Subject: Stand-on trencher for our hire fleet

Hello,

We hire machines to plumbers and cable layers, who still dig most garden runs by hand. We want a stand-on hydraulic tracked trencher that one person can drive in, dig with and drive out. We expect to take 400 a year, in the middle of the price range.

The trench must reach at least 550 mm deep and be 95 to 125 mm wide, in soil with stones in it. Spoil should end up to one side, and the floor should be left fit to lay on.

Our narrowest side gates are 1,050 mm clear. Dry mass must stay under 800 kg for our trailers. On lawns the mean ground pressure must not pass 35 kPa with the operator aboard. It should travel at 3 km/h or more, and hold a steady crawl of 1 to 2 m/min while digging.

The operator's platform must carry 1,200 N without lasting bend, and fold for transport. The hand rail must take a 300 N pull. Digging must stop when the operator lets go, the digging arm must stay where it was set, and the machine must stay put when parked with the engine off.

Please use the petrol V-twin that we already service: 15 kW at 3,600 rpm, 28.6 mm keyed shaft, 12 V start.

The maker is a sheet-metal and welding shop with a lathe section. It can't hard-face steel, and it won't buy casting tools for this volume.

Regards,
Hire fleet manager

**Design reasoning**

**What the trench and the lawn ask for**

Three loads size most of the steel.
- Chain: a 195 cc motor at a 200 bar peak gives 195 × 20 / 2π = 620 N m. On the sprocket's 68 mm pitch radius that is a pull of 9.1 kN.
- Lift: a 63.5 mm cylinder at 180 bar pushes with 3,167 mm² × 18 = 57 kN.
- Tracks: 500 N m on a 114.6 mm pitch radius is 4.4 kN each.

**Getting the machine through the gate and over the grass**

1. *Tracks 180 mm wide, with 843 mm between idler axles.* With oil, fuel and a 1,200 N rider the machine weighs about 8.6 kN, so the mean pressure is 8.6 / (2 × 0.18 × 0.843) = 28 kPa. A 150 mm track would give 34 kPa, with almost nothing in hand. A 250 mm track could only grow outward, as just 13 mm separates track and side plate, and would make the machine at least 1,042 mm wide, which leaves 4 mm a side in the gate.

2. *The body is the oil tank.* It is a welded box, 500 mm wide and 255 mm high, in 5 mm S235 with 6 mm end walls. It holds about 63 L up to the sight gauge. A separate tank of that size has no place between the tracks, where the frame already stands. The price is that every body seam must be oil-tight.

3. *The engine sits behind the tank.* Two 8 mm side plates run back from the body and carry the engine deck, wheel motors and battery. Three 20 mm steel plates under the battery tray, about 17 kg each, help to balance the boom.

**Digging deep with a short boom**

4. *The boom swings about a pin 147 mm from the chain spindle.* Over 102 degrees the spindle drops from 425 to 198 mm above ground. At full depth the teeth reach 198 − 840 sin 51° − 209 = −664 mm. A boom hinged on the spindle itself, at 425 mm, would reach only 437 mm at that angle. A spindle fixed at 198 mm would leave the 344 mm auger 26 mm off the ground in travel; raised, it has 253 mm.

5. *The boom slides on a 75 × 75 × 6 mm S355 stub.* A screw pushes it out to tension the chain. If the nose jams, the cylinder can put 57 × 155 / 985 = 9.0 kN there. That twists the cross tube with 6.3 kN m: 6.3 × 10⁶ / (2 × 69² × 6) = 110 MPa of shear, against about 205 at yield.

6. *One motor turns chain and auger on one spindle.* The gear pump gives 11 cc × 3,600 = 39.6 L/min, so the sprocket turns at about 200 rpm and the chain runs at 1.4 m/s. At 180 bar that is 11.9 kW of oil power, which leaves enough of the 15 kW for a crawl but not for fast travel. The auger moves the soil to the left.

7. *Twenty-six teeth share the cut.* Ten cups flare outward, eight inward, and eight straight teeth cut between them. They cut 110 mm. They are 5 mm 42CrMo4 hardened right through, since the shop can't hard-face. A sprung scraper follows, level with the teeth.

**Crawling, steering and letting go**

8. *One variable pump for each track.* Each lever sets a swashplate through a rigid link. A single pump with throttling valves would change its crawl speed with the load. At full stroke 12 cc × 3,600 / 475 cc gives 91 rpm, and at 720 mm a turn that is 3.9 km/h.

9. *A sliding rail behind the levers sets the crawl.* It moves 69.5 mm and clamps with one knob, so the operator holds both levers against a stop instead of judging 2 % of their travel.

10. *Spring-centred valves and locked oil.* The chain valve centres when released. A counterbalance valve in the tower shuts the oil in the lift cylinder and its two hoses.

11. *A sprung 22 mm pin locks the left sprocket for parking.* A cam draws it out.

12. *Sprung rear idlers.* Each yields 12 mm when a stone enters the track.

**Where the operator stands and holds on**

13. *The platform frame is 25.4 × 3 mm S355 tube.* With 1,200 N on the rear edge, 310 mm behind the braces, the two tubes see 1,200 × 310 / (2 × 1,061) = 175 MPa. It bears on two polyurethane pads and folds up to a latch.

14. *The hand rail is 28 × 2.5 mm tube,* 152 mm above the panel.

**How the shop makes it**

- Body, tower, covers and brackets: laser cut, bent and MIG welded, then powder coated. Holes stay clear of bends. The tank shell is split so that it comes off the punch.
- Boom plates, scraper links and cheeks: laser-cut plate.
- Stub, guard bar and legs: sawn from standard box section.
- Rails, levers and platform: bent tube, with straight lengths for the clamp.
- Wheels, hubs, spindle and pins: turned, with shoulders for the bearings.
- Sprockets and teeth: laser cut and hardened, which needs no casting tools.
- Auger flight: an open ring pressed to its pitch, with root slots that let it stretch.
- Flaps and gasket: cut on steel-rule dies.
- Bought: engine, pumps, motors, cylinder, valves, tracks, digging chain, bearings, cooler, electrics and hoses.

**Order of assembly**

1. Weld and coat the frames; close the tank.
2. Fit rollers, idlers and tensioners.
3. Bolt on the tower, then engine, coupling and pumps as one unit, then the air cleaner.
4. Fit weights, brake pin, wheel motors, hubs and sprockets, then the tracks with the rear idlers drawn in.
5. Fit battery, filter and fuel tank, then the panel with its levers, the links, valves, covers and cooler; hang the platform.
6. Bolt on the front frame; pin the cylinder and motor housing.
7. Fit sprocket, boom, chain and teeth, then auger, guard, flaps and scraper.
8. Connect hoses and cables, fill, bleed, tension the chain and trim neutral.

**Check against the brief**

| Target | Verdict |
|---|---|
| Depth 550 mm | Met: about 664 mm |
| Width 95 to 125 mm | Met: 110 mm, or about 118 mm with the side play of the chain on its sprocket and between its links |
| Stones in the soil | Not shown: one tooth can take the chain's whole 9.1 kN, so teeth and bolts must be worked out for it |
| Spoil aside, clean floor | To be tested in soil |
| Gate 1,050 mm | Met: 911 mm over the guard screws |
| Dry mass 800 kg | Met: 695 kg |
| 35 kPa mean | Met where the tracks sink in: 28 kPa over their full width. On ground too firm for their 16 mm edge chamfers to sink in, only 148 mm of each bears, which gives 34.5 kPa, with almost nothing in hand: 14 kg more would break the limit, so the machine must be weighed, and get 200 mm tracks (30 kPa) if it fails; the peak under one end will be higher |
| 3 km/h | Met: 3.9 km/h before leakage, which would have to take over a fifth to miss |
| Crawl 1 to 2 m/min | To be tested; pump leakage matters at so small a stroke. From 1 to 2 m/min the grips move barely 0.5 mm, so the rail needs a setting screw |
| Platform 1,200 N | To be tested: the tubes see 175 MPa with the load in the middle of the rear edge, but up to 350, against 355 at yield, if one tube takes it all at a corner; pads, hangers and mounts also to be tested. 350 is too near yield for a foothold, so the braces must reach 100 mm further back: 1,200 × 210 / 1,061 = 237 MPa, for less foot room |
| Platform folds | Met: it swings up 90 degrees and latches |
| Hand rail 300 N | Tube holds at 39 MPa; the 4 mm panel under its right leg to be tested |
| Digging stops on release | Met by the spring-centred valve |
| Arm stays put | Met by the counterbalance valve while the hoses are sound; a burst hose between valve and cylinder would free the arm. The valve must move from the tower onto the cylinder itself, where room for it has to be found |
| Stays parked | Not met on a slope: only the left track is locked, the right relies on its oil loop. That loop leaks and the machine can slew, so the right sprocket needs a pin too |
| Given engine | Met: the coupling has a 28.6 mm keyed bore, and the battery is 12 V |
| Middle price, 400 a year | Not costed; bought units and shop hours must be added up first |

Weak spots, all still open:
- At full forward the lever grips come within 1 mm of the hand rail. This is a pinch point, so the rail must stand 30 mm further forward, which leaves the 25 mm that fingers need and 5 for bending and welding; its foot screws then have to move.
- There is no start interlock; the levers centre themselves instead. One that sticks would set the chain or tracks going with the engine, so each needs a neutral switch in the starter's wire.
- The scraper is 110 mm wide, as wide as the cut before the chain's side play, so it may rub. So may the boom's wings, 109 mm over both. The scraper must come down to 104 mm and the wings to 5 mm plate.
- The track's top run clears the spring bracket by only about 5 mm, less its sag, so the front bracket must lose 8 mm, down to its gusset's top.
- On its stop the track spring is estimated at 780 MPa with the curvature factor, against 748 allowed. Only a stone takes it there, so I treat it as a static load, for which that factor, 1.4 for 12 mm wire in a 48 mm mean coil, drops out: 780 / 1.4 = 557 MPa. That holds for about 10,000 strokes; if stones cause more, its fatigue must be worked out.

The model that follows still lacks the moved valve, second pin, longer braces, moved rail and neutral switches. Each keeps someone from harm, so I won't release it until all five are in. The setting screw, narrower scraper, thinner wings and lower bracket aren't in it yet either.

design.py (build123d, millimetres) builds the pieces and their assembly, and ends with product, the parts list, where each made piece names the folder of its shop programs. Its other words: bodies: what moves as one, the first standing still; joins: how the copies of a body hold; joints: a tree, each at 0 in the pose drawn; stops: copies that meet at the end of a range; loops: pins that close a linkage; couples: gears, screws, belts and cables; followers: pushed along until they touch; springs: their two ends; cables: drawn only; order: each copy with the way it comes from, and how far; show: about six seconds of the product at work; slings: cloth or cord fast to two bodies; digs: goes into the ground; carries: the load of its use; yearly: how many are made in a year; spec: the ratings, loads, sizes and flows of such a product. Part 1 of 5:

FILE: design.py
"""Stand-on hydraulic tracked trencher. In its own axes x runs to the rear from the front idlers, and -y is the auger side."""
import math
from functools import cache

from build123d import *


X, Y, Z = Vector(1, 0, 0), Vector(0, 1, 0), Vector(0, 0, 1)
SIDES = LEFT, RIGHT = -1, 1
TIGHT = 0.01  # of a bearing's seat, on the radius
HEADING = 90  # the finished machine stands turned so far about z, with its boom toward -y
PITCH = {6: 1, 8: 1.25, 10: 1.5, 12: 1.75, 16: 2, 18: 1.5, 20: 2.5, 22: 1, 24: 3, 27: 2, 33: 2}


def polar(radius, angle, x=0, y=0):
    return x + radius * math.cos(math.radians(angle)), y + radius * math.sin(math.radians(angle))


def ring(radius, count, first=0, x=0, y=0):
    return [polar(radius, first + k * 360 / count, x, y) for k in range(count)]


def at(frame, *point):
    return (frame * Pos(*point)).position


def way(frame, *direction):
    return at(frame, *direction) - frame.position


def seat(point, direction, frame=Pos()):
    return frame * Location(Plane(point, z_dir=direction))


def rectangle(x0, y0, x1, y1, r=0):
    return [(x0, y0, r), (x1, y0, r), (x1, y1, r), (x0, y1, r)]


def span(a, b):
    return seat(a, Vector(b) - Vector(a))


# Body, which is the oil tank
BODY_FRONT, BODY_REAR, BODY_HALF, BODY_FLOOR, BODY_TOP, BODY_T, WALL_T, FLOOR_HALF = -32, 640, 250, 145, 400, 5, 6, 180
BOSS_L, BOSSES = 22, [(y, z) for z in (171, 366) for y in (-217, 217)]
GAUGE, DRAIN, PORT_D, PORT_L, LID_BOSS_D, LID_BOSS_L = (185, -BODY_HALF, 341), (590, 0), 18, 18, 14, 18
GASKET_T, GASKET_GAP, LID_T = 3, 2.4, 5  # the lid bottoms on its bosses, with the gasket a fifth squeezed
LID_TOP = BODY_TOP + GASKET_GAP + LID_T
LID, LID_LIP, LID_LIP_H = rectangle(174, -197, 484, 28, 8), 36, 22
LID_OPENING = [(206, -167, 25), (454, -167, 25), (454, -8, 25), (206, -8, 25)]
LID_SCREWS = [(190, -83), (470, -83), (265, -183), (395, -183), (265, 18), (395, 18)]
FILLER, STRAINER, LID_PORTS = (236, -122), (411, -62), [(327, -75), (258, -24)]
FILLER_H, STRAINER_H, STRAINER_RISE, SUCTION_ANGLE = 12, 50, 64, 27.5
RAIL_Y, RAIL_BOLTS = 237, [(448, 420), (539, 440), (615, 470)]
SIDE_T, DECK_Z, DECK_T, DECK_BOLTS = 8, 461, 6, [(x, y) for x in (870, 970) for y in (-212, 212)]
TRAY_Z, TRAY_X, WEIGHT_T, WEIGHTS, WEIGHT_BOLTS = 226, (760, 1010), 20, 3, [(x, y) for x in (780, 980) for y in (-150, 150)]
BATTERY, BATTERY_W, BATTERY_L, BATTERY_H, CLAMP_SCREWS = Pos(930, 0, TRAY_Z - DECK_T), 132, 194, 181, (-124, 124)
CLIPS, CLIP_RISE, CLIP_REACH = [Pos(995, s * 155, DECK_Z) * Rot(0, 0, s * 90) for s in SIDES], 7.8, 14.5

# Carriages and tracks
TRACK_Y, TRACK_W, TRACK_T, TRACK_CORD, TRACK_PITCH, TRACK_LINKS, WHEEL_R = 361, 180, 28, 16.2, 72, 36, 88
FRONT_IDLER, REAR_IDLER, DRIVE = (0, WHEEL_R + TRACK_T), (843, WHEEL_R + TRACK_T), (780, 366)
DRIVE_TEETH, DRIVE_PHASE, DRIVE_T, DRIVE_RECESS_D, DRIVE_RECESS, DRIVE_BORE = 10, 18, 20, 172, 6, 60.5
DRIVE_R = DRIVE_TEETH * TRACK_PITCH / math.tau - TRACK_CORD
LUGS, WHEEL_MOTOR_BOLTS, HUB_FOOT, HUB_FLANGE = ring(50.8, 4, -5), ring(73.5, 4, 45), -50, (24, 40)
HUB_D, HUB_TAPER, HUB_L, HUB_KEY_W, HUB_KEYWAY = 31.75, 1 / 8, 44, 8, 18.3  # SAE J501 taper shaft, 1 1/4 inch
ROLLER_R, IDLER_BEARING = 55, 20.6
ROLLERS = [(x, TRACK_T + ROLLER_R) for x in (160, 309, 508, 634)]
GUIDES, GUIDE_D = [(x, 147.5) for x in (437, 602)], 20
FORK_HALF, CARRIAGE_T, CARRIAGE_TOP, OUTRIGGERS = 35, 6, 224.5, [(200, 185), (550, 185)]
ARM_W, ARM_H, ARM_X, ARM_TRAVEL = 50, 60, (400, 757), 12
STUD_L, STUD_Z, BRACKETS_X, BRACKET_T, TRACK_SPRING_L = 320, 256, (319, 403), 10, 152
CROSS_PIN_X, CROSS_PIN_D, CROSS_PIN_END, CROSS_PIN_FLAT, CROSS_PIN_THREAD = 669, 40, 20, 17, 22
SPRING_X = BRACKETS_X[1] + BRACKET_T / 2
GUARD_Y, GUARD_T, GUARD_SCREWS, SKIRT_SCREWS = 82, 6, [(17, 157), (123, 193)], [(-49, 82), (147, 82)]
BRAKE_X, BRAKE_Z = 815, 258  # in a gap between two teeth
BRAKE_Y, BRAKE_D, BRAKE_GUIDE_D, BRAKE_SLOT, BRAKE_HEEL, BRAKE_COIL = -139, 22, 42.4, 8.4, 12, (21, 2.5, 63)
BRAKE_STROKE, BRAKE_LIFT, BRAKE_SWING, BRAKE_SEAT = 22, 4.5, 55, BRAKE_HEEL + BRAKE_COIL[2]
CAM_X, CAM_T, CAM_REACH, CAM_NOTCH = BRAKE_X + 39, 12, 66, 25
BRAKE_POSTS = (CAM_X - 10.3, CAM_X + 10.3, 1000)
BRAKE_HANDLE = [(-15, 0, 0), (204, 0, 0), (204, *polar(380, 90 - BRAKE_SWING))]  # from the cam; it stands upright when the brake is on

# Power unit: x from the engine's flange, z from its shaft
SHAFT_H = 150
ENGINE = Pos(690, 0, DECK_Z + SHAFT_H)
ENGINE_FEET, BELL_BOLTS, BELL_L = [(x, y) for x in (35, 165) for y in (-125, 125)], [(s * y, z) for y, z in ((43, 78), (70, -55)) for s in SIDES], 102
PUMP_BOLTS = (-53.2, 53.2)  # SAE A two-bolt flange on an 82.55 pilot
PUMP_HALF, PUMP_TOP, PUMP_SUPPORT_BOLTS = 65, 61, [(-415, -40), (-365, -40)]
PUMP_ARMS, PUMP_ARM_L, PUMP_ARM_T, LINK_SLOPE = [(-283, 10), (-398, 10)], 32, 14, 28  # arms and cranks stand square to the links
HOOD_TOP, COVER_MOUNTS_X, COVER_SCREWS_Y = 115, (-230, -426), (-50, 50)
CLEANER, CLEANER_FOOT, CLEANER_SCREWS, CLEANER_REST = Pos(117, -29, 351) * Rot(0, 0, -10), 240, [(154, -24), (154, 24)], 260
CARBURETTOR, ENGINE_FACE = (108, 0), 25
INTAKE, INTAKE_D, INTAKE_L, INTAKE_BOLT, HOOD_SCREW = (907, -38, 1090), 51, 235, (863, 1186), -17

# Tower: the legs slope up to posts that lean back
LEG_SLOPE, LEG_W, LEG_H, LEG_L, LEG_Y = 20, 50, 75, 700, 271
LEG = Pos(331, 0, 476) * Rot(0, -LEG_SLOPE, 0)
TOWER_LEAN = 23
TOWER = Pos(737, 0, 660) * Rot(0, TOWER_LEAN, 0)
POST_T, POST_H, POST_Y, POST_REAR, POST_TAPER = 4, 672, 300, 209, 2.6
REAR = TOWER * Pos(POST_REAR, 0, POST_H) * Rot(0, -POST_TAPER, 0)
PANEL_T, PANEL_SCREWS = 4, [(x, y) for y in (-276, 276) for x in (32, 180)]
PANEL_TOP = POST_H + PANEL_T
FRONT_SCREWS, REAR_SCREWS = [(y, z) for y in (-275, 275) for z in (458, 587)], [(y, z) for y in (-274, 274) for z in (-320, -90)]
COOLER_X, COOLER_GAP, COOLER_SCREWS = 60, 15, [(y, z) for y in (-150, 150) for z in (-325, -85)]
CANISTER_SCREWS, FILTER_SCREWS, HOLDING_SCREWS = [(48, 165), (48, 430)], [(130, 390), (170, 390)], [(70, 250), (110, 250)]
TANK_SCREWS, FUSE_MOUNT_SCREWS, FUSE_SCREW = [(185, 230), (185, 420), (160, 325)], [(35, 332), (35, 356)], (-64, 350)
REGULATOR_Y, REGULATOR_FEET, REGULATOR_SCREWS = 256, (320, 392), [(-42, 315), (-42, 392)]
HAND_RAIL = [(64, -292, PANEL_TOP + 4), (64, -292, 828), (64, 141, 828), (64, 141, PANEL_TOP)]
LEVER_D, LEVERS_Y, LEVER_PIVOT, LEVER_CRANK, LEVER_SWING = 22, (10, 155), (118, 560), 78, 6
LEVER_PIN_D, LEVER_HUB, LEVER_HUB_L, LEVER_HUB_Y, CRANK_T = 12, 25, 85, sum(LEVERS_Y) / 2, 8
LEVER_GRIP = 2 * LEVER_HUB_L + 12.6
GRIP_TOP, GRIP_SLOPE, GRIP_ENDS = 864, 20, (95.5, 97.5)  # the grips and the rear rail lie on one line, which falls to the right
LINKS_Y, LINK_KNEE, LINK_TOP, LINK_BOLTS, LINK_TRIM = (89.5, 140.5), (550, 922), (830, 1042), (30, 70), 6
RAIL_X, RAIL_LEGS, RAIL_KNOB, RAIL_SLOT, RAIL_T, KNOB_SPACER = 210, (6, 119), (238, 703), 10.4, 6, 20
RAIL_TRAVEL, RAIL_BASE, RAIL_SCREWS = RAIL_X - LEVER_PIVOT[0] - LEVER_D - 0.5, PANEL_TOP + 4, [(90, 80), (190, 80)]
RAIL_SHOES = [y + LEVER_D / 2 for y in RAIL_LEGS]  # their left faces; a lug stands to the right of each
RAIL_SPACER = RAIL_SHOES[1] - RAIL_SHOES[0] - 2 * RAIL_T
CHAIN_VALVE, LIFT_VALVE, VALVE_DROP, VALVE_SWING, VALVE_SCREWS = (165, 220), (130, -172), 32, 10, (-28, 28)
KEY_SWITCH, HANDLE_SCREWS = (78, -58), (45, 75)
THROTTLE, THROTTLE_DROP, THROTTLE_SWING, THROTTLE_SCREWS = (150, -245), 25, 35, (-38, 38)

# Platform: from its pivot
PLATFORM = Pos(1063, 0, 554) * Rot(0, -7, 0)
PLATFORM_D, PLATFORM_Y, PLATFORM_Z, PLATFORM_REAR, PLATFORM_BEND = 25.4, 275, -398, 525, 65
MOUNT_X, MOUNT_BOLTS, MOUNT_BOLT_Y, PAD = -40, (88, -48), 270, (268, -150)
GRIPS, GRIP_HALF = [235 + 38 * k for k in range(7)], 235
LATCH, LATCH_THREAD, LATCH_PITCH, LATCH_TRAVEL = (-6, 42), 33, 1.5, 12
LATCH_Y = PLATFORM_Y + 4 + LATCH_THREAD

# Front frame and lift
FRAME_T = 10
FRAME_X = BODY_FRONT - WALL_T - BOSS_L - FRAME_T  # its front face
FRAME_TOP, FLAP_T, SPOIL_X, SPOIL_SCREWS = 418, 6, -96, (-101, -165, -241, -305)
TRACK_COVER_SCREWS, TRACK_GUARD_SCREW = [(-318, 280), (-413, 280)], (-274, 280)
PIVOT, LIFT_ARM, LIFT_RANGE, PIN_D, PIN_PLAY, BUSH_D, BUSH_L, PIN_BOSS_D, PIN_BOSS_L = (-282, 302), 155, 102, 30, 0.1, 34, 30, 48, 26
ROD_PIN = polar(LIFT_ARM, 65, *PIVOT)
CYLINDER_SLOPE, CYLINDER_REACH, CYLINDER_Y, CHEEK_T, TRUNNION_D = 26, 190, 203, 12, 32
TRUNNION = polar(CYLINDER_REACH, CYLINDER_SLOPE, *ROD_PIN)
STROKE = math.dist(TRUNNION, polar(LIFT_ARM, 65 + LIFT_RANGE, *PIVOT)) - CYLINDER_REACH
CHEEKS_Y, PLATES_Y = (CYLINDER_Y - 57, CYLINDER_Y + 57), (CYLINDER_Y - 71, CYLINDER_Y + 71)
TRUNNION_SCREWS, PIVOT_L = (-27, 27), PLATES_Y[1] - PLATES_Y[0] - CHEEK_T - 1
CYLINDER = Location(Plane((TRUNNION[0], CYLINDER_Y, TRUNNION[1]), x_dir=Y, z_dir=(ROD_PIN[0] - TRUNNION[0], 0, ROD_PIN[1] - TRUNNION[1])))

# Boom: x from the spindle to the nose, y toward the guard, z to the machine's right
BOOM_ANGLE = 51
BOOM = Pos(-362, 0, 425) * Rot(0, BOOM_ANGLE, 0) * Location(Plane((0, 0, 0), x_dir=-X, z_dir=Y))
BOOM_PIVOT, BOOM_ROD_PIN = [tuple(at(BOOM.inverse(), x, 0, z))[:2] for x, z in (PIVOT, ROD_PIN)]
HOUSING_Z = PLATES_Y[0] - CHEEK_T / 2
MOTOR_SCREWS, MOTOR_FLANGE_T = ring(PUMP_BOLTS[1], 4, 15), 14  # SAE A four-bolt flange on an 82.55 pilot
SPINDLE_FLANGE_R, SPINDLE_SEATS, COUNTERSINK = 47.5, (32, HOUSING_Z - 20), 23
HOUSING_SCREWS, SPROCKET_SCREWS, AUGER_BOLTS, BRACKET_BOLTS = ring(55, 4, 60), ring(38, 6), ring(65, 4, 73), [(192, 92), (192, 134)]
STUB, STUB_X, BOOM_T, BOOM_HALF, LOCK_X, NUT_PLATE_X = 75, (100, 440), 8, 38.5, 305, 530
RIB = (-15, 83), (120, 44)
CHAIN_PITCH, CHAIN_LINKS, SPROCKET_TEETH, NOSE_PITCHES, CHAIN_ROLLER, SPROCKET_T = 42, 52, 10, 14, 22, 20
SPROCKET_R, NOSE_R = [CHAIN_PITCH / 2 / math.sin(math.pi / n) for n in (SPROCKET_TEETH, NOSE_PITCHES)]
NOSE_BEARING = 23.8
NOSE = 839.6  # the centre distance at which the chain is taut
CHAIN_TAPER = math.degrees(math.asin((NOSE_R - SPROCKET_R) / NOSE))
TOOTH_T, TOOTH_BOLTS, TOOTH, TOOTH_EDGE, TOOTH_LAND, TOOTH_BEVEL = 5, [(-14, 26), (14, 26)], [(10, 27.5), (52, 27.5), (82, 55), (110, 42)], 52, 0.5, 30
AUGER_Z, AUGER_END, AUGER_D, FLIGHT_R, FLIGHT_PITCH, FLIGHT_T, FLIGHT_START, FLIGHT_TURN = -96, -411, 101.6, 172, 280, 6, -127, 359
FLIGHT_SLOTS, FLIGHT_SLOT_R, FLIGHT_SLOT_W = (29, 89, 209, 329), 94, 12  # angles from the outer end
FLIGHT_HOLES = [seat((r, 0, FLIGHT_PITCH * a / 360), (0, FLIGHT_PITCH / math.tau / r, 1), Rot(0, 0, -a)) for r, a in ((112, 8), (150, 6))]
DRIVER_R, DRIVER_BOSS_R = 24, 26.5  # the boss leaves room for a socket on the sprocket screws
KEY_W, KEY_H, KEY_L, KEY_Z, KEY_DEPTH, KEYWAY, MOTOR_KEY_W, MOTOR_KEYWAY = 14, 9, 45, AUGER_Z + 25.5, 5.5, 27.8, 10, 19.3

# Guard bar and crumber: x along the bar from its rear end
GUARD = BOOM * Pos(90, 270) * Rot(0, 0, 2.5)
BAR, BAR_L, CRUMBER_T, MOUNT_BLOCK, CRUMBER_REST = 50, 818, 6, 90, 110
REAR_LINK, FRONT_LINK = (197, 37), (210, 14)  # length and slant
REAR_FOOT, FRONT_FOOT, MOUNT_CLAMPS, SPRING_ANCHOR = (406, 44), (643, 44), [(395, -30), (632, -30)], (700, 52)
REAR_HEAD, FRONT_HEAD = polar(*REAR_LINK, *REAR_FOOT), polar(*FRONT_LINK, *FRONT_FOOT)
SPRING_PIN = polar(REAR_LINK[0] / 2, REAR_LINK[1], *REAR_FOOT)
SHOE_CENTRE, SHOE_R, SHOE_ANGLES, SHOE_W, SHOE_T, CRUMBER_LIFT, SPRING_ROD, EYE_REACH = (778, -244), 264, (-6, 60), 76, 6, 90, 12, 16
SCRAPER_W, SCRAPER_T, SCRAPER_TOE, SCRAPER_BOLTS = 110, 4, 2, (6, 50)  # toe and bolts in degrees from the shoe's end
CUSHION, CUSHION_L, DEFLECTOR_Y, DEFLECTOR_T, DEFLECTOR_V = (40, 50), 25, 74, 4, [(-14, 12), (44, 160)]
LIP, LIP_HALF, LIP_L = GUARD * Pos(52, DEFLECTOR_Y) * Rot(0, 0, 134), 116, 50  # the deflector's lip, which carries the long flap on its -y face
FLAP_W, FLAP_SCREWS, TAIL_SCREWS, FLAP_SCREW_X, FLAP_ANCHORS = 254, (-105, -40, 40, 105), (-95, -35, 35, 95), 38, (76, 186)
BELT_T, BELT_R, SLEEVE_D = 4, 21, 12
FLAP = [(24, -BELT_T), (205, -BELT_T), (270, -29), (288, 19), (-9, 130), (135, 267)]  # its middle line, folded back while the boom is up; at full depth it still has 50 of slack
SIDE_FLAP_SCREWS, WING_H = (42, 122), 34

# Bent stock: diameter, wall and bend radius
BRAKE_ROD, RAIL_TUBE, LEVER_TUBE, LINK_TUBE, PLATFORM_TUBE = (16, 0, 40), (28, 2.5, 60), (LEVER_D, 3, 40), (25, 2, 50), (PLATFORM_D, 3, PLATFORM_BEND)


def side(y=0):
    return Plane.XZ.offset(-y)


def drilled(d, points):
    return [(*p, d) for p in points]


def outline(corners):
    """A closed outline through corners (x, y), or (x, y, radius) where they are rounded."""
    points, turns, edges = [Vector(*c[:2]) for c in corners], [], []
    for corner, a, b, c in zip(corners, points[-1:] + points, points, points[1:] + points[:1]):
        u, v, r = (a - b).normalized(), (c - b).normalized(), sum(corner[2:])
        back = r and r / math.tan(math.radians(u.get_angle(v)) / 2)
        turns.append((b + u * back, b + v * back))
        if r:
            edges.append(Edge.make_tangent_arc(b + u * back, -u, b + v * back))
    return edges + [Edge.make_line(a[1], b[0]) for a, b in zip(turns, turns[1:] + turns[:1]) if (a[1] - b[0]).length > 1e-5]


def plate(on, t, corners, holes=(), windows=(), mode=Mode.ADD):
    """Extrudes a sketch with its holes and windows evenly to both sides of a plane."""
    with BuildSketch(on) as sketch:
        make_face(outline(corners))
        for window in windows:
            make_face(outline(window), mode=Mode.SUBTRACT)
        for x, y, d in holes:
            with Locations((x, y)):
                Circle(d / 2, mode=Mode.SUBTRACT)
    extrude(sketch.sketch, t / 2, both=True, mode=mode)


def strip(on, t, width, line, radius):
    """A bent strip about its middle line, with that inside radius."""
    points, faces = [Vector(*p) for p in line], {1: [], -1: []}
    runs = [(b - a).normalized() for a, b in zip(points, points[1:])]
    for point, u, v in zip(points, runs[:1] + runs, runs + runs[-1:]):
        for s, face in faces.items():
            corner = point + Z.cross(u + v) * (s * t / 2 / (1 + u.dot(v)))
            face.append((corner.X, corner.Y, 0 if u == v else radius + t * (s * u.cross(v).Z < 0)))
    plate(on, width, faces[1] + faces[-1][::-1])


def flange(part, on, t, a, b, *rim, radius=0):
    """Bends a flange off the edge a-b of a plate. rim: its corners from b round to a, or one vector for a plain flange. Gives its plane."""
    a, b, r = Vector(a), Vector(b), (radius or (t if t < 6 else 1.25 * t)) + t / 2
    along, length = (b - a).normalized(), (b - a).length
    rim = [tuple(c) for c in rim] if len(rim) > 1 else [(*(p + rim[0]), t) for p in (b, a)]
    up = Vector(*rim[0][:3]) - a
    up = (up - along * up.dot(along)).normalized()
    out = along.cross(on.z_dir)
    out *= -1 if part.part.is_inside((a + b) / 2 + out) else 1
    angle, axis = out.get_angle(up), out.cross(up).normalized()
    back = r * math.tan(math.radians(angle) / 2)
    plate(Plane(a, along, along.cross(out)), t + 0.2, rectangle(-3 * t, -back, length + 3 * t, t), mode=Mode.SUBTRACT)
    with BuildSketch(Plane((a + b) / 2 - out * back, along, out)) as root:
        Rectangle(length, t)
    revolve(root.sketch, Axis(a - out * back + axis.cross(out) * r, axis), angle)
    leaf = Plane(a, along, along.cross(up))
    plate(leaf, t, [(0, back), (length, back), *[(*tuple(leaf.to_local_coords(Vector(*c[:3])))[:2], *c[3:]) for c in rim]])
    return leaf


def turned(*profile, on=Plane.XZ, mode=Mode.ADD):
    """Revolves corners (radius, height) about the plane's y axis."""
    with BuildSketch(on) as sketch:
        make_face(outline(profile))
    revolve(sketch.sketch, Axis(on.origin, on.y_dir), mode=mode)


def rod(d, start, direction, length, corners=0, mode=Mode.ADD):
    """A round boss, or a prism d across its flats."""
    with BuildSketch(Plane(start, z_dir=direction)) as sketch:
        RegularPolygon(d / 2, corners, major_radius=False) if corners else Circle(d / 2)
    extrude(sketch.sketch, length, mode=mode)


def block(x0, x1, y0, y1, z0, z1, r=0, mode=Mode.ADD):
    plate(Plane.XY.offset((z0 + z1) / 2), abs(z1 - z0), rectangle(x0, y0, x1, y1, r), mode=mode)


def drill(d, direction, depth, points):
    """Holes that reach depth to either side of their points."""
    for p in points:
        rod(d, Vector(p) - direction * depth, direction, 2 * depth, mode=Mode.SUBTRACT)


def tap(d, direction, depth, points):
    """Blind threads, with the tap drill's hole and point under them."""
    r, floor = (d - PITCH[d]) / 2, depth + 3 * PITCH[d]
    for p in points:
        mouth = Plane(p, z_dir=direction)
        turned((0, 0), (d / 2, 0), (d / 2, depth), (r, depth), (r, floor), (0, floor + 0.6 * r), on=Plane(p, mouth.x_dir, -mouth.y_dir), mode=Mode.SUBTRACT)


def pipe(points, d, wall, radius):
    with BuildLine() as path:
        FilletPolyline(*points, radius=radius)
    with BuildSketch(Plane(points[0], z_dir=Vector(points[1]) - Vector(points[0]))) as sketch:
        Circle(d / 2)
        if wall:
            Circle(d / 2 - wall, mode=Mode.SUBTRACT)
    sweep(sketch.sketch, path.wire())

def box_tube(on, w, h, wall, length):
    plate(on.offset(length / 2), length, rectangle(-w / 2, -h / 2, w / 2, h / 2, 1.5 * wall), windows=[rectangle(wall - w / 2, wall - h / 2, w / 2 - wall, h / 2 - wall, wall / 2)])


def collar(bore, *steps):
    """A turned ring that stands on z = 0, with steps (diameter, length) and a chamfer at its top."""
    z, profile = 0, [(bore / 2, 0)]
    for d, length in steps:
        profile += [(d / 2, z), (d / 2, z := z + length)]
    turned(*profile[:-1], (d / 2, z - 0.8), (d / 2 - 0.8, z), (bore / 2, z))


# ---- Body


def make_body_half(s):  # two halves and a floor, as one blank would close round the punch; the seam is ground flush
    y, top, floor = s * (BODY_HALF - BODY_T / 2), BODY_TOP - BODY_T / 2, BODY_FLOOR + BODY_T / 2
    with BuildPart() as half:
        strip(Plane.YZ.offset((BODY_FRONT + BODY_REAR) / 2), BODY_T, BODY_REAR - BODY_FRONT, [(0, top), (y, top), (y, floor), (s * FLOOR_HALF, floor)], BODY_T)
        drill(LID_BOSS_D + 0.3, Z, BODY_T, [(*p, top) for p in LID_SCREWS if p[1] * s > 0])
        if s == LEFT:
            plate(Plane.XY.offset(top), BODY_T, LID_OPENING, mode=Mode.SUBTRACT)
            drill(PORT_D + 0.5, Y, BODY_T, [GAUGE])
    return half.part


def make_body_floor():
    with BuildPart() as floor:
        block(BODY_FRONT, BODY_REAR, -FLOOR_HALF, FLOOR_HALF, BODY_FLOOR, BODY_FLOOR + BODY_T)
        drill(PORT_D + 0.5, Z, BODY_T, [(*DRAIN, BODY_FLOOR)])
    return floor.part


def make_end_wall():
    with BuildPart() as wall:
        plate(Plane.YZ, WALL_T, rectangle(2 - BODY_HALF, BODY_FLOOR + 2, BODY_HALF - 2, BODY_TOP - 2, 8))
    return wall.part


def make_front_boss():
    with BuildPart() as boss:
        collar(16, (44, BOSS_L))
    return boss.part


def make_lid_boss():  # blind, so that no oil passes the screw
    with BuildPart() as boss:
        collar(0, (LID_BOSS_D, LID_BOSS_L))
        tap(6, -Z, 9, [(0, 0, LID_BOSS_L)])
    return boss.part


def make_port_boss():
    with BuildPart() as boss:
        collar(PORT_D, (30, PORT_L))
    return boss.part


def make_gasket():
    with BuildPart() as gasket:
        plate(Plane.XY, GASKET_T, LID, drilled(LID_BOSS_D + 1, LID_SCREWS), [LID_OPENING])
    return gasket.part


def make_lid():
    (front, *_), (rear, *_), top = *LID[:2], LID_LIP_H + LID_T / 2
    with BuildPart() as lid:
        plate(Plane.XY, LID_T, [*LID[:2], (rear, LID_LIP), (front, LID_LIP)], [*drilled(6.6, LID_SCREWS), *drilled(PORT_D + 0.5, LID_PORTS), (*FILLER, 28), (*STRAINER, 36)])
        flange(lid, Plane.XY, LID_T, (front, LID_LIP, 0), (rear, LID_LIP, 0), (rear - 10, LID_LIP, top), (front + 10, LID_LIP, top))
    return lid.part


def make_filler_boss():
    with BuildPart() as boss:
        collar(27, (44, FILLER_H))
    return boss.part


def make_strainer_boss():
    with BuildPart() as boss:
        collar(33, (64, STRAINER_H))
    return boss.part


def make_tower_rail():
    with BuildPart() as rail:
        plate(side(), 6, [(420, BODY_TOP), (638, BODY_TOP), (638, 500, 15), (560, 468), (420, 432, 12)], drilled(11, RAIL_BOLTS))
    return rail.part


def make_side_plate():
    with BuildPart() as cheek:
        plate(side(), SIDE_T, [(140, 150, 10), (1012, 150, 25), (1012, DECK_Z - DECK_T), (700, DECK_Z - DECK_T), (640, 385), (140, 222, 10)],
              [(*DRIVE, 109), *drilled(13.5, [(DRIVE[0] + x, DRIVE[1] + z) for x, z in WHEEL_MOTOR_BOLTS]), (BRAKE_X, BRAKE_Z, BRAKE_GUIDE_D + 0.4), (915, 385, 70)])
    return cheek.part


def make_deck():
    with BuildPart() as deck:
        feet = [(ENGINE.position.X + x, y) for x, y in ENGINE_FEET]
        plate(Plane.XY, DECK_T, rectangle(700, -BODY_HALF - 5, 1012, BODY_HALF + 5, 6), drilled(11, feet + DECK_BOLTS) + drilled(6.6, [tuple(at(clip, CLIP_REACH))[:2] for clip in CLIPS]))
    return deck.part


def make_tray():
    x, w, l = BATTERY.position.X, BATTERY_W / 2 + 0.5, BATTERY_L / 2 + 0.5
    with BuildPart() as tray:
        plate(Plane.XY, DECK_T, rectangle(TRAY_X[0], -BODY_HALF, TRAY_X[1], BODY_HALF), drilled(11, WEIGHT_BOLTS) + [(x, y, 6) for y in CLAMP_SCREWS],
              [rectangle(x - w, -l, x + w, l, 3)])
    return tray.part


def make_weight():
    with BuildPart() as weight:
        plate(Plane.XY, WEIGHT_T, rectangle(TRAY_X[0], -220, TRAY_X[1], 220, 12), drilled(14, WEIGHT_BOLTS + [(BATTERY.position.X, y) for y in CLAMP_SCREWS]))
    return weight.part


def make_battery_clamp():
    foot, top, y = DECK_T + 1.5, BATTERY_H + 1.5, BATTERY_L / 2 + 5
    with BuildPart() as clamp:
        strip(Plane.YZ, 3, 40, [(138, foot), (y, foot), (y, top), (60, top)], 3)
        drill(6.6, Z, 2, [(0, CLAMP_SCREWS[1], foot)])
    return clamp.part


def make_pump_support():
    with BuildPart() as support:
        foot = BODY_TOP - ENGINE.position.Z
        plate(side(), 8, [(-450, foot), (-330, foot), (-345, -20, 12), (-435, -20, 12)], drilled(11, PUMP_SUPPORT_BOLTS))
    return support.part


# ---- Carriages: y from the middle of the track


def make_outrigger():
    with BuildPart() as tube:
        box_tube(Plane.XY, 60, 60, 5, TRACK_Y - FORK_HALF - CARRIAGE_T - BODY_HALF - SIDE_T)
    return tube.part


def carriage_web(y, top):
    plate(side(y), CARRIAGE_T, [(-60, 56, 59), (660, 56), (682, 110), (682, top), (130, top), (130, 208), (84, 208), (-60, 159, 59)],
          [(*FRONT_IDLER, 17), *drilled(13, ROLLERS + GUIDES), (287, 172, 32)])


def make_inner_web():
    with BuildPart() as web:
        carriage_web(0, CARRIAGE_TOP - CARRIAGE_T)
    return web.part


def make_outer_web(s):
    y, top = s * (FORK_HALF + CARRIAGE_T / 2), CARRIAGE_TOP - CARRIAGE_T / 2
    with BuildPart() as web:
        carriage_web(y, top)
        flange(web, side(y), CARRIAGE_T, (130, y, top), (682, y, top), Y * (-2 * y))
    return web.part


def make_spring_bracket():
    with BuildPart() as bracket:
        plate(Plane.YZ, BRACKET_T, [(-29, CARRIAGE_TOP), (29, CARRIAGE_TOP), (29, STUD_Z + 32, 8), (-29, STUD_Z + 32, 8)], [(0, STUD_Z, 18)])
    return bracket.part


def make_bracket_gusset():
    with BuildPart() as gusset:
        plate(side(), CARRIAGE_T, [(BRACKETS_X[0] - 45, CARRIAGE_TOP), (SPRING_X, CARRIAGE_TOP), (SPRING_X, STUD_Z + 24), (BRACKETS_X[0] - 5, STUD_Z + 24, 10)])
    return gusset.part


def make_guard_mount():
    span = math.dist(*GUARD_SCREWS)
    with BuildPart() as bar:
        block(-14, span + 14, -10, 10, 0, GUARD_Y - FORK_HALF - CARRIAGE_T)
        tap(6, -Z, 16, [(x, 0, GUARD_Y - FORK_HALF - CARRIAGE_T) for x in (0, span)])
    return bar.part


def make_idler_guard():
    with BuildPart() as guard:
        plate(side(), GUARD_T, [(-66, 68, 5), (160, 68, 8), (168, 108, 20), (133, 226, 8), (-38, 172, 60), (-78, 125, 40)], [(*FRONT_IDLER, 26), *drilled(6.6, GUARD_SCREWS), *drilled(6, SKIRT_SCREWS)])
    return guard.part


def make_idler_skirt():
    with BuildPart() as skirt:
        plate(side(), FLAP_T, [(-60, 68), (-27, 36), (135, 36), (160, 68), (160, 95), (-60, 95)], drilled(6.6, SKIRT_SCREWS))
    return skirt.part


def make_idler_arm():
    with BuildPart() as arm:
        box_tube(Plane.YZ, ARM_W, ARM_H, 4, ARM_X[1] - ARM_X[0])
    return arm.part


def make_fork(s):
    y, step, slant = s * (ARM_W + CARRIAGE_T) / 2, s * (FORK_HALF - ARM_W / 2), -23
    a, out = Vector(757, y, 112), Vector(*polar(1, slant)).rotate(Axis.X, 90)
    b, joggle = a + out.cross(Y) * 110, out * 37 + Y * step
    with BuildPart() as fork:
        plate(side(y), CARRIAGE_T, [(a.X, a.Z), (b.X, b.Z), (715, 280, 20), (645, 280, 24), (645, 231, 24), (722, 231), (722, 147, 10)], [(CROSS_PIN_X, STUD_Z, CROSS_PIN_END + 0.3)])
        ramp = flange(fork, side(y), CARRIAGE_T, a, b, b + joggle, a + joggle)
        flange(fork, ramp, CARRIAGE_T, a + joggle, b + joggle, (890, y + step, 132, 30), (862, y + step, 70, 30))
        drill(17, Y, CARRIAGE_T, [(REAR_IDLER[0], y + step, REAR_IDLER[1])])
    return fork.part


def make_cross_pin():
    """Its ends lie flush in the forks, and the stud stands in its flat."""
    r, end, half = CROSS_PIN_D / 2, CROSS_PIN_END / 2, ARM_W / 2
    side_of = [(r, half - 1), (r - 1, half), (end, half), (end, half + CARRIAGE_T - 1), (end - 1, half + CARRIAGE_T), (0, half + CARRIAGE_T)]
    with BuildPart() as pin:
        turned(*[(x, -z) for x, z in side_of[::-1]], *side_of)
        block(-r, -CROSS_PIN_FLAT, -r, r, -half, half, mode=Mode.SUBTRACT)
        tap(16, X, CROSS_PIN_THREAD, [(-CROSS_PIN_FLAT, 0, 0)])
    return pin.part


def make_spring_guide():
    """It slides on the stud. With its two jam nuts run back, the stop nut draws the idler in by 37 to fit the track."""
    with BuildPart() as guide:
        collar(17, (TRACK_COIL[0], 6), (34, TRACK_SPRING_L - ARM_TRAVEL))
    return guide.part


def make_coil(outer, wire, length):
    with BuildPart() as coil:
        turned(*rectangle(outer / 2 - wire, 0, outer / 2, length))
    return coil.part


def bearing_seat(d, half, face):
    """Corners of a wheel's bore, from its open face in: the groove for a DIN 472 circlip, the seat and the shoulder."""
    r, clip = d / 2 - TIGHT, half + 2.15
    return [(r + 1, face), (r, face - 1), (r, clip), (d / 2 + 1.5, clip), (d / 2 + 1.5, half), (r, half), (r, -half), (d / 2 - 3, -half)]


def make_idler():
    with BuildPart() as wheel:  # seat for a 3205 bearing
        turned((23, -18), (66, -18), (69, -21), (78, -21), (WHEEL_R, -13), (WHEEL_R, 13), (78, 21), (36, 21), (35, 22), *bearing_seat(52, IDLER_BEARING / 2, 22))
    return wheel.part


def make_roller():
    with BuildPart() as wheel:  # seat for a 6205 bearing
        turned((23, -18), (51, -18), (ROLLER_R, -14), (ROLLER_R, 14), (51, 18), *bearing_seat(52, 7.5, 18))
    return wheel.part


def make_spacer(bolt, inside, shield):
    """Two of these clamp a wheel's inner bearing rings between the webs. Their shields run 0.5 from the wheel and keep soil off the seals"""
    with BuildPart() as spacer:
        collar(bolt + 0.5, (32, FORK_HALF - 21.5), (shield, 3), (32, 18.5 - inside), (24.96, inside - 0.2))
    return spacer.part


def make_idler_spacer():
    return make_spacer(16, IDLER_BEARING / 2, 51)


def make_roller_spacer():
    return make_spacer(12, 7.5, 58)


def make_arm_guide():
    with BuildPart() as guide:
        collar(12.5, (40, FORK_HALF - ARM_W / 2 - 0.5), (GUIDE_D, ARM_W / 2 + 0.5))
    return guide.part


def make_drive_hub():
    r, small, top, (back, face) = (DRIVE_BORE - 0.5) / 2, (HUB_D - HUB_TAPER * HUB_L) / 2, HUB_L + 2, HUB_FLANGE
    with BuildPart() as hub:  # the nut draws it onto the motor's SAE J501 taper
        turned((HUB_D / 2, 0), (r, 0), (r, back), (65, back), (65, face), (r, face), (r, top - 1), (r - 1, top), (small, top), (small, HUB_L))
        block(0, HUB_KEYWAY, -HUB_KEY_W / 2, HUB_KEY_W / 2, 0, top, mode=Mode.SUBTRACT)
        drill(13, Z, top, LUGS)
    return hub.part


def make_drive_sprocket():
    root, tip, gap = DRIVE_R / math.cos(math.radians(10)) - 0.33, DRIVE_R + 22, 360 / DRIVE_TEETH
    teeth = [(*polar(r, DRIVE_PHASE + k * gap + a), f) for k in range(DRIVE_TEETH) for r, a, f in ((root, -8, 8), (tip, -3.5, 4), (tip, 3.5, 4), (root, 8, 8))]
    with BuildPart() as sprocket:
        plate(Plane.XY, DRIVE_T, teeth, [(0, 0, DRIVE_BORE), *drilled(13, LUGS), *drilled(40, ring(62, 2, 40))])
        with BuildSketch():
            for first in (112, 292):
                SlotArc(Edge.make_circle(64, start_angle=first, end_angle=first + 36), 20)
        extrude(amount=DRIVE_T, both=True, mode=Mode.SUBTRACT)
        drill(DRIVE_RECESS_D, Z, DRIVE_RECESS, [(0, 0, DRIVE_T / 2)])
    return sprocket.part


# ---- Parking brake: a spring drops the pin into the next gap of the left sprocket, and a cam draws it out


def make_brake_guide():
    with BuildPart() as guide:
        turned(*rectangle(BRAKE_D / 2 + 0.2, -BRAKE_SEAT, BRAKE_GUIDE_D / 2, 182))
        with BuildSketch(Plane.YZ):
            with Locations((0, (BRAKE_STROKE - BRAKE_LIFT) / 2)):
                SlotCenterToCenter(BRAKE_STROKE + BRAKE_LIFT, BRAKE_SLOT, rotation=90)
        extrude(amount=BRAKE_GUIDE_D, mode=Mode.SUBTRACT)
    return guide.part


def make_brake_stay():  # it closes the guide and seats the spring
    with BuildPart() as stay:
        plate(side(), 8, [(BRAKE_X - 45, TRAY_Z), (BRAKE_X + 27, TRAY_Z), (BRAKE_X + 27, BRAKE_Z + 27, 20), (BRAKE_X - 27, BRAKE_Z + 27, 20)])
    return stay.part


def make_brake_pin():
    r = BRAKE_D / 2
    with BuildPart() as pin:
        turned((0, -BRAKE_HEEL), (r - 0.5, -BRAKE_HEEL), (r, 0.5 - BRAKE_HEEL), (r, 207), (r - 2, 209), (0, 209))
        drill(8, X, BRAKE_D, [(0, 0, 0)])
    return pin.part


def make_brake_post():
    foot = TRAY_Z - BRAKE_Z
    with BuildPart() as post:
        plate(Plane.YZ, 8, [(-24, foot), (24, foot), (18, 20, 14), (-18, 20, 14)], [(0, 0, BRAKE_ROD[0] + 0.3)])
    return post.part


def make_brake_cam():
    """Off, the dowel lies in a notch past the crest and the cam's sole on the tray; on, its tail does"""
    sole, notch, tail = TRAY_Z - BRAKE_Z, Pos(CAM_REACH, 0) * Rot(0, 0, CAM_NOTCH), Rot(0, 0, -BRAKE_SWING)
    rim = [(*tuple(at(frame, *p))[:2], r) for frame, p, r in ((tail, (-8, sole), 0), (tail, (-22, sole), 0), (Pos(), (-24, 16), 10), (Pos(), (54, 16), 6), (notch, (-4, 6), 6), (notch, (-4, -8.5), 4))]
    with BuildPart() as cam:
        plate(Plane.YZ, CAM_T, [*rim, (44.7, sole, 45), (8, sole)], [(0, 0, BRAKE_ROD[0] + 0.1)])
        drill(5, Z, -sole, [(0, 0, 0)])
    return cam.part


def make_brake_handle():
    with BuildPart() as handle:
        pipe(BRAKE_HANDLE, *BRAKE_ROD)
        drill(5, Z, BRAKE_ROD[0], [(0, 0, 0)])
        tap(10, way(span(*BRAKE_HANDLE[:0:-1]), Z), 17, BRAKE_HANDLE[2:])
    return handle.part


# ---- Tower


def make_leg():
    with BuildPart() as leg:
        box_tube(Plane.YZ.offset(-LEG_H), LEG_W, LEG_H, 3, LEG_L + LEG_H)
        split(bisect_by=Plane((0, 0, 0), z_dir=(1, 0, -1)))
    return leg.part


def make_leg_cap():
    with BuildPart() as cap:
        plate(Plane.XY.offset(2), 4, rectangle(-52, -24, 52, 24, 4), windows=[rectangle(-36, -12, 36, 12, 12)])
    return cap.part


def make_gusset(s):
    y, foot = s * (RAIL_Y + 6), DECK_Z + 3
    low, high = at(PLATFORM, MOUNT_X - 9, y, -68), at(PLATFORM, MOUNT_X - 9, y, 108)
    with BuildPart() as gusset:
        plate(side(y), 6, [(345, 445, 5), (425, 403), (630, 403), (690, foot), (low.X, foot), (low.X, low.Z), (high.X, high.Z), (975, 715, 10), (360, 490, 5)], drilled(11, RAIL_BOLTS))
        flange(gusset, side(y), 6, (702, y, foot), (1005, y, foot), Y * (-s * 52))
        flange(gusset, side(y), 6, low, high, Y * (s * 49))
        drill(11, Z, 4, [(*p, foot) for p in DECK_BOLTS if p[1] * s > 0])
        drill(11, way(PLATFORM, X), 4, [at(PLATFORM, MOUNT_X - 9, s * MOUNT_BOLT_Y, z) for z in MOUNT_BOLTS])
    return gusset.part


def make_post(s):
    y, top, rear = s * (POST_Y - POST_T / 2), POST_H - POST_T / 2, TOWER.inverse() * REAR
    high, low = at(rear, -2, y, -12), at(rear, -2, y, -470)
    screws = drilled(6.6, CANISTER_SCREWS) + drilled(9, FILTER_SCREWS) if s == LEFT else drilled(9, HOLDING_SCREWS + TANK_SCREWS) + drilled(6.6, FUSE_MOUNT_SCREWS)
    with BuildPart() as post:
        plate(side(y), POST_T, [(2, 0), (20, 0), (159, 113), (229, 119), (low.X, low.Z), (high.X, high.Z), (high.X, top), (2, top)], screws)
        flange(post, side(y), POST_T, (2, y, 12), (2, y, top - 10), Y * (-s * 48))
        flange(post, side(y), POST_T, low, high, Y * (-s * 40))
        flange(post, side(y), POST_T, (13, y, top), (196, y, top), Y * (-s * 36))
        drill(6.6, X, 3, [(2, *p) for p in FRONT_SCREWS if p[0] * s > 0] + [(2, 278, z) for z in REGULATOR_FEET if s == RIGHT])
        drill(6.6, way(rear, X), 3, [at(rear, -2, *p) for p in REAR_SCREWS if p[0] * s > 0])
        drill(6.6, Z, 3, [(*p, top) for p in PANEL_SCREWS if p[1] * s > 0])
    return post.part


def make_cross_bar():
    with BuildPart() as bar:
        box_tube(side(POST_Y - POST_T), 30, 30, 3, 2 * (POST_Y - POST_T))
    return bar.part

def make_panel():
    z, front = POST_H + PANEL_T / 2, -PANEL_T / 2 - 1
    reach = (PANEL_TOP - LEVER_PIVOT[1]) * math.tan(math.radians(LEVER_SWING)) + LEVER_D / 2 / math.cos(math.radians(LEVER_SWING))
    slots = [rectangle(LEVER_PIVOT[0] - reach, y - 12, LEVER_PIVOT[0] + reach, y + 12, 3) for y in LEVERS_Y]
    slots += [rectangle(LEVER_PIVOT[0] - 12, LEVERS_Y[0], LEVER_PIVOT[0] + 12, LEVERS_Y[1])]  # the levers' grips come up through it
    slots += [rectangle(CHAIN_VALVE[0] - 48, CHAIN_VALVE[1] - 16, CHAIN_VALVE[0] + 18, CHAIN_VALVE[1] + 16, 4), rectangle(LIFT_VALVE[0] - 16, LIFT_VALVE[1] - 12, LIFT_VALVE[0] + 16, LIFT_VALVE[1] + 12, 12)]
    slots += [rectangle(THROTTLE[0] - 30, THROTTLE[1] - 7, THROTTLE[0] + 30, THROTTLE[1] + 7, 3)]
    screws = [(x, y + d) for x, y in (CHAIN_VALVE, LIFT_VALVE) for d in VALVE_SCREWS] + [(THROTTLE[0] + d, THROTTLE[1]) for d in THROTTLE_SCREWS]
    with BuildPart() as panel:
        plate(Plane.XY.offset(z), PANEL_T, [(front, -POST_Y), (218, -POST_Y, 6), (218, POST_Y, 6), (front, POST_Y)], [*drilled(6.6, PANEL_SCREWS + RAIL_SCREWS + screws), (*KEY_SWITCH, 22.3)], slots)
        flange(panel, Plane.XY, PANEL_T, (front, -POST_Y, z), (front, POST_Y, z), Z * -28)
    return panel.part


def make_hand_rail():
    with BuildPart() as rail:
        pipe(HAND_RAIL, *RAIL_TUBE)
    return rail.part


def make_rail_foot():
    (x, y, _), edge, base = HAND_RAIL[0], -POST_Y - 4, Plane.XY.offset(2)
    with BuildPart() as foot:
        plate(base, 4, [(16, -262, 8), (16, y - 16, 8), (x + 18, y - 16), (x + 18, edge), (232, edge), (232, -262, 8)], [*drilled(6.6, PANEL_SCREWS[:2]), (x, y, 8)])
        flange(foot, base, 4, (x + 30, edge, 2), (232, edge, 2), Z * 26)
    return foot.part


COVER_APEX, COVER_NOSE, COVER_HEEL = Vector(-1, 250, 660), Vector(-83, 205, 458), Vector(-1, 250, 430)
COVER_FACE = Plane((COVER_NOSE.X, 0, COVER_NOSE.Z), Y, Y.cross(COVER_APEX - COVER_NOSE))


def make_front_cover():
    def hand(p, s):
        return Vector(p.X, s * p.Y, p.Z)

    top, ear = COVER_APEX + (COVER_NOSE - COVER_APEX) * 0.22, COVER_APEX + (COVER_HEEL - COVER_APEX) * 0.22
    tube = Plane(TOWER.inverse() * Pos(INTAKE))
    with BuildPart() as cover:
        plate(COVER_FACE, 2, [tuple(COVER_FACE.to_local_coords(hand(p, s)))[:2] for p, s in ((COVER_NOSE, -1), (COVER_NOSE, 1), (top, 1), (top, -1))], drilled(5, [(143, 14), (155, 25), (195, 25)]))
        for s in SIDES:
            wing = flange(cover, COVER_FACE, 2, hand(COVER_NOSE, s), hand(top, s), hand(ear, s), hand(COVER_HEEL, s))
            flange(cover, wing, 2, hand(ear, s), hand(COVER_HEEL, s), Y * (s * 40))
        flange(cover, COVER_FACE, 2, COVER_FACE.origin - Y * 195, COVER_FACE.origin + Y * 195, way(TOWER.inverse(), Z) * -16)
        drill(6.6, X, 2, [(-1, *p) for p in FRONT_SCREWS])
        with BuildSketch(Plane(COVER_FACE.intersect(Axis(tube.origin, tube.z_dir)), Y, COVER_FACE.z_dir)):
            SlotOverall(INTAKE_D + 30, INTAKE_D + 5, rotation=90)
        extrude(amount=2, both=True, mode=Mode.SUBTRACT)
    return cover.part


def make_rear_cover():  # a grille that stands clear of the hot core
    face = COOLER_X + COOLER_GAP + 1
    with BuildPart() as cover:
        strip(Plane.XY.offset(-205), 2, 290, [(1, -290), (1, -252), (face, -190), (face, 190), (1, 252), (1, 290)], 2)
        drill(6.6, X, 2, [(1, *p) for p in REAR_SCREWS] + [(face, *p) for p in COOLER_SCREWS])
        with BuildSketch(Plane((face, 0, -205), Y, X)):
            with GridLocations(94, 16, 3, 17):
                SlotOverall(88, 12)
        extrude(amount=2, both=True, mode=Mode.SUBTRACT)
    return cover.part


def make_cooler_spacer():
    with BuildPart() as spacer:
        collar(6.5, (14, COOLER_GAP))
    return spacer.part


def make_regulator_plate():
    low, high = 305, 410
    with BuildPart() as bracket:
        plate(side(REGULATOR_Y), 3, [(-92, low, 5), (-1.5, low), (-1.5, high), (-92, high, 5)], drilled(6.6, REGULATOR_SCREWS))
        flange(bracket, side(), 3, (-1.5, REGULATOR_Y, low), (-1.5, REGULATOR_Y, high), Y * 35)
        drill(6.6, X, 2, [(-1.5, 278, z) for z in REGULATOR_FEET])
    return bracket.part


def make_fuse_mount():
    x, y, low, high = -81, POST_Y + 1.5, 339, 406
    a, b = Vector(x, y + 29, low), Vector(x, y + 29, high)
    with BuildPart() as bracket:
        plate(side(y), 3, [(x, low), (-72, low), (-40, 320, 10), (52, 320, 6), (52, 368, 6), (-14, 368, 6), (-30, high, 6), (x, high)], drilled(6.6, [*FUSE_MOUNT_SCREWS, FUSE_SCREW]))
        front = flange(bracket, side(), 3, (x, y, low), (x, y, high), b, a)
        flange(bracket, front, 3, a, b, (-62, y + 66, 362, 6), (-62, y + 66, 346, 6))
    return bracket.part


def make_intake_tube():
    with BuildPart() as tube:
        turned(*rectangle(INTAKE_D / 2 - 1.5, 0, INTAKE_D / 2, INTAKE_L))
        drill(3.3, X, 3, [(INTAKE_D / 2, 0, INTAKE_L + HOOD_SCREW)])
    return tube.part


def make_intake_tab():
    low, high = [at(TOWER * Location(COVER_FACE), 0, y, -1) for y in (16, 52)]
    with BuildPart() as tab:
        plate(side(), 4, [(low.X, low.Z), (high.X, high.Z), (high.X, INTAKE_BOLT[1] + 14, 5), (low.X, INTAKE_BOLT[1] + 14, 10)], [(*INTAKE_BOLT, 9)])
    return tab.part


def make_intake_ear():
    reach = INTAKE[0] - INTAKE_D / 2 - INTAKE_BOLT[0]
    with BuildPart() as ear:
        plate(side(), 4, [(-12, -12, 8), (reach, -12), (reach, 12), (-12, 12, 8)], [(0, 0, 9)])
    return ear.part


def make_pump_cover():
    z, half, front, rear = HOOD_TOP - 1.5, 74, -563, -216
    with BuildPart() as cover:
        plate(Plane.XY.offset(z), 3, rectangle(front, -half, rear, half), [(x, y, 6.6) for x in COVER_MOUNTS_X for y in COVER_SCREWS_Y] + [(-231, 0, 8)])
        for s in SIDES:
            flange(cover, Plane.XY, 3, (front + 8, s * half, z), (rear, s * half, z), Z * -20)
        flange(cover, Plane.XY, 3, (front, 8 - half, z), (front, half - 8, z), Z * -120)
    return cover.part


def make_cover_mount():
    low, high = PUMP_TOP + 2, HOOD_TOP - 5
    with BuildPart() as mount:
        strip(side(), 4, 128, [(12, high), (-22, high), (-22, low), (-58, low)], 4)
        drill(6.6, Z, 3, [(0, y, high) for y in COVER_SCREWS_Y])
        drill(9, Z, 3, [(-45, y, low) for y in (-22, 22)])
    return mount.part


# ---- Levers


def grip(x, y):
    return x, y, GRIP_TOP - (y - LEVERS_Y[0]) * math.tan(math.radians(GRIP_SLOPE))


LEVER_PATHS = [[(LEVER_PIVOT[0], y, LEVER_PIVOT[1] + LEVER_HUB / 2), grip(LEVER_PIVOT[0], y), grip(LEVER_PIVOT[0], end)] for y, end in zip(LEVERS_Y, GRIP_ENDS)]
REAR_RAIL = [point for s, y in zip(SIDES, RAIL_LEGS) for point in [(RAIL_X, y, RAIL_BASE + 3), grip(RAIL_X, y)][::-s]]


def make_drive_lever(k):
    with BuildPart() as lever:
        pipe(LEVER_PATHS[k], *LEVER_TUBE)
    return lever.part


def make_lever_lug():
    with BuildPart() as lug:
        plate(side(), 6, [(-18, -18, 12), (18, -18, 12), (36, POST_H - LEVER_PIVOT[1]), (-36, POST_H - LEVER_PIVOT[1])], [(0, 0, LEVER_PIN_D + 0.1)])
    return lug.part


def make_lever_hub():
    with BuildPart() as hub:
        block(-LEVER_HUB / 2, LEVER_HUB / 2, -LEVER_HUB_L / 2, LEVER_HUB_L / 2, -LEVER_HUB / 2, LEVER_HUB / 2)
        drill(LEVER_PIN_D + 0.1, Y, LEVER_HUB_L, [(0, 0, 0)])
    return hub.part


CRANK_ANGLE = LINK_SLOPE - 90 + TOWER_LEAN
CRANK = polar(LEVER_CRANK, CRANK_ANGLE)


def make_lever_crank():
    half, tip = LEVER_HUB / 2 + 0.15, [(*polar(13, CRANK_ANGLE + a, *polar(LEVER_CRANK + 13, CRANK_ANGLE)), 10) for a in (-90, 90)]
    with BuildPart() as crank:
        plate(side(), CRANK_T, [(21, 21, 6), (-21, 21, 6), (-21, -21, 6), *tip], [(*CRANK, 8)], [rectangle(-half, -half, half, half)])
    return crank.part


def make_rail_bracket():
    """It is screwed over the opening between the levers once they are in."""
    (left, right), base = (RAIL_SHOES[0] + RAIL_T, RAIL_SHOES[1] + 2 * RAIL_T), Plane.XY.offset(RAIL_BASE - 2)
    with BuildPart() as bracket:
        plate(base, 4, [(86, left), (264, left), (264, right), (86, right), (86, 124), (64, 124), (64, 70), (86, 70)], drilled(6.6, RAIL_SCREWS))
        flange(bracket, base, 4, (64, 70, RAIL_BASE - 2), (64, 124, RAIL_BASE - 2), Vector(6, 0, 30))
    return bracket.part


def make_rail_lug():
    """The rear rail is clamped along this slot, where it stops the levers at a creep in reverse."""
    (x, z), r = RAIL_KNOB, RAIL_SLOT / 2
    with BuildPart() as lug:
        plate(side(RAIL_T / 2), RAIL_T, [(88, RAIL_BASE), (x + 20, RAIL_BASE), (x + 20, z + 14, 10), (150, z + 14, 4), (146, z + 3, 4), (88, z + 3, 3)],
              windows=[rectangle(x - RAIL_TRAVEL - r, z - r, x + r, z + r, r)])
    return lug.part


def make_rail_shoe():
    """The right one stands on the bracket, so that the rail can't tip about the bolt."""
    (x, z), front = RAIL_KNOB, RAIL_X - 10
    with BuildPart() as shoe:
        plate(side(RAIL_T / 2), RAIL_T, [(front, RAIL_BASE + 0.1), (x + 24, RAIL_BASE + 0.1), (x + 24, z + 14, 10), (front, z + 14, 4)], [(x, z, 10.5)])
    return shoe.part


def make_rail_spacer(length):
    with BuildPart() as spacer:
        collar(10.5, (25, length))
    return spacer.part


def make_rear_rail():
    with BuildPart() as rail:
        pipe(REAR_RAIL, *LEVER_TUBE)
    return rail.part


CRANK_PIN = at(TOWER, LEVER_PIVOT[0] + CRANK[0], 0, LEVER_PIVOT[1] + CRANK[1])
ARM_PINS = [at(ENGINE, u, 0, v) for u, v in (polar(PUMP_ARM_L, LINK_SLOPE + 90, *p) for p in PUMP_ARMS)]
LINK_EYE, LINK_HEAD = 32, Vector(LINK_TOP[0], 0, LINK_TOP[1])
STRAP = Location(Plane(LINK_HEAD, CRANK_PIN - LINK_HEAD, -Y))  # x from the tube's end to the crank


def link_path(k):
    """From the eye at the pump over the muffler to the strap at the lever."""
    knee, pin = Vector(LINK_KNEE[0], 0, LINK_KNEE[1]), ARM_PINS[k]
    bends = [pin + X * 88] * k + [knee]
    return [pin + (bends[0] - pin).normalized() * LINK_EYE, *bends, LINK_HEAD]


def make_link(k):
    with BuildPart() as link:
        pipe(link_path(k), *LINK_TUBE)
    return link.part


def make_link_eye():
    with BuildPart() as eye:
        plate(side(), 6, [(-13, -12, 11), (LINK_EYE, -12), (LINK_EYE, 12), (-13, 12, 11)], [(0, 0, 10.1)])
    return eye.part
